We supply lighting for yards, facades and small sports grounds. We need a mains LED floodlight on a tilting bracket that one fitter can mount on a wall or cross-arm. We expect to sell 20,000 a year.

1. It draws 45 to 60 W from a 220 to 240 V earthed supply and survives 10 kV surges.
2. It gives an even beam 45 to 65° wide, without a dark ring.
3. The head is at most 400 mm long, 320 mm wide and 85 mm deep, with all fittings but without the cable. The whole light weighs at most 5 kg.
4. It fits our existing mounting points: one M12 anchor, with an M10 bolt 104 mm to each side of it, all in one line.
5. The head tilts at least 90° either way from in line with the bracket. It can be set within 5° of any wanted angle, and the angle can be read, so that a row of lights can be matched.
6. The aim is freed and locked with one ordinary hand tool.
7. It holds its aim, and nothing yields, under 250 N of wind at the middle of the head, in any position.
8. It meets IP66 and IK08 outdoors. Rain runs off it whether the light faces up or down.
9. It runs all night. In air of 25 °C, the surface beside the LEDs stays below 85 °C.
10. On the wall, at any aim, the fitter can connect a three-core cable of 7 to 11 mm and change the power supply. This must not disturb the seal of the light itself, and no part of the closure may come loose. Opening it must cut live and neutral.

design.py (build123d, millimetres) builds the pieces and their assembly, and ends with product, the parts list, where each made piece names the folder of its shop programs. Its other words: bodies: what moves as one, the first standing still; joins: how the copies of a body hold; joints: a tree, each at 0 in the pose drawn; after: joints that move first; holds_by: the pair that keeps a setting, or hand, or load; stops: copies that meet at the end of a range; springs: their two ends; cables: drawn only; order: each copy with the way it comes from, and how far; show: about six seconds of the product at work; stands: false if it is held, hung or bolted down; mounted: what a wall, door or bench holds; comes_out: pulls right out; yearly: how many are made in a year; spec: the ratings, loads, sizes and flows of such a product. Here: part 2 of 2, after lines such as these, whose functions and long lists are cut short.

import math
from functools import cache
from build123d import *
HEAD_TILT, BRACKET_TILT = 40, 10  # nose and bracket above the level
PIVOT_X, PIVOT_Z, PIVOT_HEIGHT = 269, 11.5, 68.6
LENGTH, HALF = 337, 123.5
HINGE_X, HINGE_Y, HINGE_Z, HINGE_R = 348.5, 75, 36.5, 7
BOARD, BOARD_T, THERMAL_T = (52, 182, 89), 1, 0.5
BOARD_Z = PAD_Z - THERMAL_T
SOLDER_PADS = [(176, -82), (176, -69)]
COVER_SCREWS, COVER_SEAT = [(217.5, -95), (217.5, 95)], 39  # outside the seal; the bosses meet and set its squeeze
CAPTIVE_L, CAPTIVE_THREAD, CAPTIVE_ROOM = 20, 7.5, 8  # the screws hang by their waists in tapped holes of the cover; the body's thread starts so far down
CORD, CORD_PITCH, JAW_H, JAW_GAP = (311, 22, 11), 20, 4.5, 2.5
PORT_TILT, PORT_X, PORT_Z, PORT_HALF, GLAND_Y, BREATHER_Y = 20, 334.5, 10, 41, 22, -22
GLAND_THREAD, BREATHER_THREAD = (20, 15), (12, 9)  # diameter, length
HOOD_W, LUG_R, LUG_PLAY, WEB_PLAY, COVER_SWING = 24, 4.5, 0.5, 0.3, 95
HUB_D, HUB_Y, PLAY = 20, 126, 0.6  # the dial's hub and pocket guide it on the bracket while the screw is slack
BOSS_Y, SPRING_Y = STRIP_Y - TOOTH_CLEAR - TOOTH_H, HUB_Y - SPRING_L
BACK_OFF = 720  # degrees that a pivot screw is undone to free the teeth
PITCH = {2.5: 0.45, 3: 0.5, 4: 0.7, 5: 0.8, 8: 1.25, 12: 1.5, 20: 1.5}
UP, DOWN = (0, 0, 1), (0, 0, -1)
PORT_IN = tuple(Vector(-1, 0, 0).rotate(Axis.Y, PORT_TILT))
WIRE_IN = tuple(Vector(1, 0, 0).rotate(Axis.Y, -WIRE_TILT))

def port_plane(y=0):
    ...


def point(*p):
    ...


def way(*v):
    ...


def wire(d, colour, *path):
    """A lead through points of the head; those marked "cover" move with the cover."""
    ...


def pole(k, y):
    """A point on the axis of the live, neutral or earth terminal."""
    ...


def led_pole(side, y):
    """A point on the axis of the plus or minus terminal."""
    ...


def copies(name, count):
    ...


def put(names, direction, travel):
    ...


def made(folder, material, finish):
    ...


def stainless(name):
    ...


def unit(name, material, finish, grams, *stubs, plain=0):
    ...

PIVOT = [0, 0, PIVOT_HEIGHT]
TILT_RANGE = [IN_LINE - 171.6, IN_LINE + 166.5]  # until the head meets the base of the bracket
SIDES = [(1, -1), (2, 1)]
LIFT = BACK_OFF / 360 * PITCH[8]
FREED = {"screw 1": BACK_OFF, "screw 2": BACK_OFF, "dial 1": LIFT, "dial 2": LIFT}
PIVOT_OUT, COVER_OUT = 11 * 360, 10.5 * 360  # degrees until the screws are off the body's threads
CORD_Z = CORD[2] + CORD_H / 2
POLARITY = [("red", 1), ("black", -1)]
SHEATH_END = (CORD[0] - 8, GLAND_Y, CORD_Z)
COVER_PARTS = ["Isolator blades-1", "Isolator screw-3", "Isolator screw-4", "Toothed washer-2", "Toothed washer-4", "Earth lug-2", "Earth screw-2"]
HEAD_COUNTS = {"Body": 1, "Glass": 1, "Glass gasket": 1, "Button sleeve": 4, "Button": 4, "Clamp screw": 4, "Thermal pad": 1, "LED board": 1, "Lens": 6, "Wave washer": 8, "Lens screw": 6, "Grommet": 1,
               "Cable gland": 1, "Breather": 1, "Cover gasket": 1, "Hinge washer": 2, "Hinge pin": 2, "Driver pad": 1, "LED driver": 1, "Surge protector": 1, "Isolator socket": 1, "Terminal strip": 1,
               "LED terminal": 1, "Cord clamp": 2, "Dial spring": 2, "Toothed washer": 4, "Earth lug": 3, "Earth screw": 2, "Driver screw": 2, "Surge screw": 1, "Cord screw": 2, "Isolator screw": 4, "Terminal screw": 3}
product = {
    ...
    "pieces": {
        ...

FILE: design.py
        "Glass gasket": made("glass_gasket", "foam", "black rubber"),  # soft closed-cell silicone sponge, self-adhesive
        "Cover gasket": made("cover_gasket", "silicone", "black rubber"),  # of 40 Shore A
        "Grommet": made("grommet", "silicone", "light grey rubber"),
        "Glass": unit("tempered glass 4 mm, cut, drilled and edges ground, with a black enamel border", "glass", "clear", 500),

        "Cable gland": unit("cable gland M20 x 1.5, long thread, cable 6 to 12 mm, nylon, IP68, with seals", "PA6", "black plastic", 14, GLAND_THREAD),
        "Breather": unit("breather vent plug M12 x 1.5, PTFE membrane, IP68, with O-ring", "stainless steel 304", "stainless steel", 14, BREATHER_THREAD),
        "LED driver": unit("constant current LED driver 230 V, output 30 to 43 V 1.4 A, 60 W, with input fuse, metal case, 162 x 43 x 32", "aluminium, potted", "aluminium", 400),
        "Surge protector": unit("surge protector 230 V, 10 kV 10 kA, in series, with thermal fuse", "plastic, potted", "blue plastic", 35),
        "Isolator socket": unit("knife disconnector switch, 2 poles, 250 V 10 A, shrouded socket with floating contacts", "PA6 V0, brass", "black plastic", 10),
        "Isolator blades": unit("knife disconnector, 2 poles, 250 V 10 A, blade bridge", "PA6 V0, brass", "black plastic", 6),
        "Terminal strip": unit("mains terminal block L N PE, screw clamps, 450 V 16 A", "PA6, brass", "white plastic", 7),
        "LED terminal": unit("terminal strip, 2 poles, 2.5 mm2, 450 V, 24 A", "PA6, brass", "white plastic", 5),
        "Cord clamp": unit("cord clamp for 6 to 12 mm cable, nylon, saddle and bar, two screws", "PA6", "black plastic", 1),
        "Earth lug": unit("crimp ring terminal M4, 0.5-1.5 mm2", "copper, tinned", "tin", 0.6),
        "Toothed washer": stainless("toothed lock washer M4, DIN 6798, 4.3 x 8 x 0.8"),
        "Wave washer": stainless("DIN137 M3"),
        "Spring washer": stainless("spring lock washer M5, square section, 5.1 x 8.8 x 1.6"),
        "Safety washer": stainless("ribbed conical spring lock washer M8, 8.4 x 13 x 0.8, 1.2 high when free"),
        "Button sleeve": stainless("spacer sleeve M5 x 10, bore 5.3 chamfered, outside 8"),
        "Hinge washer": stainless("DIN137 M5"),
        "Hinge pin": unit("shoulder screw 5 x 8, M4, stainless, with locking patch", "stainless steel 304", "stainless steel", 3.5, (4, 8)),
        "Pivot screw": stainless("ISO4762 M8x25"),
        "Cover screw": unit("captive socket cap screw M5 x 20, waisted shank, thread 7.5 long", "stainless steel 304", "stainless steel", 4, (5, CAPTIVE_L), plain=CAPTIVE_L - CAPTIVE_THREAD),
        "Lens screw": stainless("ISO7045 M3x10"),
        "Driver screw": stainless("ISO7045 M3x10"),
        "Earth screw": stainless("ISO7045 M4x10"),
        "Clamp screw": stainless("ISO10642 M5x20 with locking patch"),
        "Isolator screw": stainless("ISO7045 M3x10 with locking patch"),
        "Surge screw": stainless("ISO7045 M4x10 with locking patch"),
        "Cord screw": stainless("ISO7045 M3x20 with locking patch"),
        "Terminal screw": stainless("ISO7045 M2.5x12 with locking patch")},
    "bodies": {
        "bracket": ["Bracket-1"],
        "head": [copy for name, count in HEAD_COUNTS.items() for copy in copies(name, count) if copy not in COVER_PARTS],
        "cover": ["Cover-1", *COVER_PARTS],
        **{f"dial {k}": [f"Dial-{k}", f"Safety washer-{k}"] for k, _ in SIDES},
        **{f"screw {k}": [f"Pivot screw-{k}"] for k, _ in SIDES},
        **{f"cover screw {k}": [f"Cover screw-{k}", f"Spring washer-{k}"] for k, _ in SIDES}},
    "joins": [["Glass gasket-1", "Glass-1", "glue"], ["Grommet-1", "Body-1", "press"], ["Cover gasket-1", "Body-1", "press"]],
    "joints": [
        {"name": "tilt", "type": "hinge", "on": "bracket", "moves": "head", "at": PIVOT, "axis": [0, 1, 0], "range": TILT_RANGE, "after": FREED, "holds_by": ["Dial-1", "Body-1"]},
        *[{"name": f"screw {k}", "type": "screw", "on": "head", "moves": f"screw {k}", "at": PIVOT, "axis": [0, s, 0], "pitch": PITCH[8], "range": [0, PIVOT_OUT], "comes_out": True} for k, s in SIDES],
        *[{"name": f"dial {k}", "type": "slide", "on": "bracket", "moves": f"dial {k}", "at": PIVOT, "axis": [0, s, 0], "range": [0, LIFT], "after": {f"screw {k}": BACK_OFF}} for k, s in SIDES],
        # Once off the body's thread, each screw stays captive in the cover
        *[{"name": f"cover screw {k + 1}", "type": "screw", "on": "head", "moves": f"cover screw {k + 1}", "at": point(x, y, COVER_SEAT), "axis": way(*UP), "pitch": PITCH[5], "range": [0, COVER_OUT], "comes_out": True} for k, (x, y) in enumerate(COVER_SCREWS)],
        # The cover clears the bracket at every aim, so the tilt stays locked
        {"name": "cover", "type": "hinge", "on": "head", "moves": "cover", "at": point(HINGE_X, 0, HINGE_Z), "axis": [0, 1, 0], "range": [0, COVER_SWING], "holds_by": ["Hinge washer-1", "Cover-1"],
         "after": {"cover screw 1": COVER_OUT, "cover screw 2": COVER_OUT}}],
    "stops": [{"joint": "cover", "at": COVER_SWING, "between": ["Cover-1", "Body-1"]}, *[{"joint": "tilt", "at": end, "between": ["Body-1", "Bracket-1"]} for end in TILT_RANGE]],
    "springs": [{"copy": f"Dial spring-{k}", "from": ["head", [0, s * SPRING_Y, PIVOT_HEIGHT]], "to": [f"dial {k}", [0, s * HUB_Y, PIVOT_HEIGHT]]} for k, s in SIDES],
    "cables": [
        wire(8, "black", port_plane(GLAND_Y).from_local_coords((0, 0, 23)), (PORT_X, GLAND_Y, PORT_Z), (320, GLAND_Y, 15.3), (*CORD[:2], CORD_Z), SHEATH_END),  # the installer's cable, from the gland inward
        *[wire(2.2, colour, SHEATH_END, (293, 20, 14), pole(k, 16), pole(k, 7)) for k, colour in enumerate(("brown", "blue"))],
        wire(2.2, "green", SHEATH_END, (295, 30, 18), (286, 27, 20), (295, 18, 18), pole(2, 14), pole(2, 7)),  # earth is the longest core
        wire(2.2, "brown", pole(0, -7), pole(0, -13), (288, -28, 17), (290, -36, 18)),  # live and neutral to the disconnector
        wire(2.2, "blue", pole(1, -7), pole(1, -13), (298, -28, 17), (302, -36, 18)),
        wire(2.2, "brown", (290, -50, 18), (289, -59, 24), (287, -69, 28)),  # and on to the surge protector
        wire(2.2, "blue", (302, -50, 18), (301, -59, 24), (297, -69, 28)),
        wire(2.2, "green", pole(2, -7), pole(2, -13), (314, -32, 25), (314, -57, 26), (307, -69, 22)),
        wire(2.2, "green", pole(2, -7), pole(2, -12), (309, -13, 16), (309, 6, 28), (300, 38, 24), (298, 46, 14), (298, 53, 12.5)),  # earth to the body
        wire(2.2, "green", (298, 87, 13), (294, 94, 16), (288, 88, 22), (289, 60, 26), (291, 36, 29), (302, 28, 31), (310, 38, 31), (300, 45, 33), (298, 53, 33.5, "cover")),  # and to the cover, with slack
        *[wire(2.2, colour, (279, -85, z), (270, -88, z), (258, -85, z), (254, -72, z)) for colour, z in (("brown", 25.5), ("blue", 22.5))],  # to the driver
        wire(2.2, "green", pole(2, -7), pole(2, -14), (286, -24, 23), (277.3, -45, 22), (277.3, -72, 19.5), (270, -85, 19.5), (258, -85, 19.5), (254, -72, 19.5)),  # and its earth
        *[wire(2, colour, (254, 72, 14 + 1.5 * s), (258, 84 + 2 * s, 14 + 1.5 * s), (274 + 2 * s, 84 + 2 * s, 13 + 1.5 * s), led_pole(s, 18), led_pole(s, 7)) for colour, s in POLARITY],  # the driver's output
        *[wire(2, colour, led_pole(s, -7), led_pole(s, -14), (282 + s, 33 + s, 28), (272, 28 + 1.1 * s, 39), (238, 14 + 1.1 * s, 39), (229, 7 + 1.1 * s, 30), (228.5, 1 + 1.1 * s, 17.5), (224, 1.1 * s, 15.7), (218, 1.1 * s, 14.6), (212, 1.1 * s, 13.6),
               (207 + 1.1 * s, 1.1 * s - 8, 13), (207 + 1.1 * s, -40, 13), (207 + 1.1 * s, -76, 13), (200.5, -85 - 1.1 * s, 13), (188, pad[1], 13), (*pad, BOARD_Z - BOARD_T))
          for (colour, s), pad in zip(POLARITY, SOLDER_PADS)]],  # and on to the board
    "order": [
        {"put": ["Body-1"]},
        put(["Cable gland-1", "Breather-1"], -Vector(PORT_IN), 30),
        put(["Grommet-1"], -Vector(WIRE_IN), 14),
        put(["Thermal pad-1"], DOWN, 45),
        put(["LED board-1"], DOWN, 45),
        put(copies("Lens", 6), DOWN, 45),
        put(copies("Wave washer", 6), DOWN, 45),
        put(copies("Lens screw", 6), DOWN, 45),
        put(["Driver pad-1"], UP, 50),
        put(["LED driver-1", "Surge protector-1", "Isolator socket-1", "Terminal strip-1", "LED terminal-1", *copies("Cord clamp", 2), "Toothed washer-1"], UP, 50),
        put(["Earth lug-1", "Wave washer-7", "Wave washer-8"], UP, 50),
        put(["Earth lug-3"], UP, 50),
        put(["Toothed washer-3"], UP, 50),
        put([*copies("Driver screw", 2), "Surge screw-1", *copies("Cord screw", 2), *copies("Isolator screw", 2), *copies("Terminal screw", 3), "Earth screw-1"], UP, 50),
        {"group": "pane", "steps": [{"put": ["Glass-1"]}, put(["Glass gasket-1"], UP, 10)]},
        put(["@pane"], DOWN, 30),
        put(copies("Button sleeve", 4), DOWN, 20),
        put(copies("Button", 4), DOWN, 20),
        put(copies("Clamp screw", 4), DOWN, 30),
        put(["Cover gasket-1"], UP, 25),
        {"group": "lid", "steps": [
            {"put": ["Cover-1"]},
            put(["Isolator blades-1", "Toothed washer-2"], DOWN, 30),
            put(["Earth lug-2"], DOWN, 30),
            put(["Toothed washer-4"], DOWN, 30),
            put(["Isolator screw-3", "Isolator screw-4", "Earth screw-2"], DOWN, 30)]},
        put(["@lid"], UP, 45),
        *[put([f"{name}-{k}"], (0, -s, 0), 30) for name in ("Hinge washer", "Hinge pin") for k, s in SIDES],
        put(copies("Spring washer", 2), UP, 25),
        put(copies("Cover screw", 2), UP, 25),
        {"put": ["Bracket-1"], "from": list(Vector(1, 0, 0).rotate(Axis.Y, -BRACKET_TILT)), "travel": 90},
        *[put([f"{name}-{k}"], (0, s, 0), 35) for name in ("Dial spring", "Dial", "Safety washer", "Pivot screw") for k, s in SIDES]],

    "show": [
        {"move": FREED, "seconds": 1},
        {"move": {"tilt": 35}, "seconds": 1},
        {"move": {"tilt": -60}, "seconds": 1.5},
        {"move": {"tilt": -20}, "seconds": 0.8},
        {"move": dict.fromkeys(FREED, 0), "seconds": 0.9},
        {"light": True, "seconds": 1.5}],
    "stands": False,
    "mounted": ["Bracket-1"],
    "spec": {"volts": 230, "watts": 54, "ip": 66, "grams": 4640, "loads": [{"on": "Body-1", "newtons": 310, "way": way(*DOWN), "at": point(LENGTH / 2, 0, 45)}]},
}
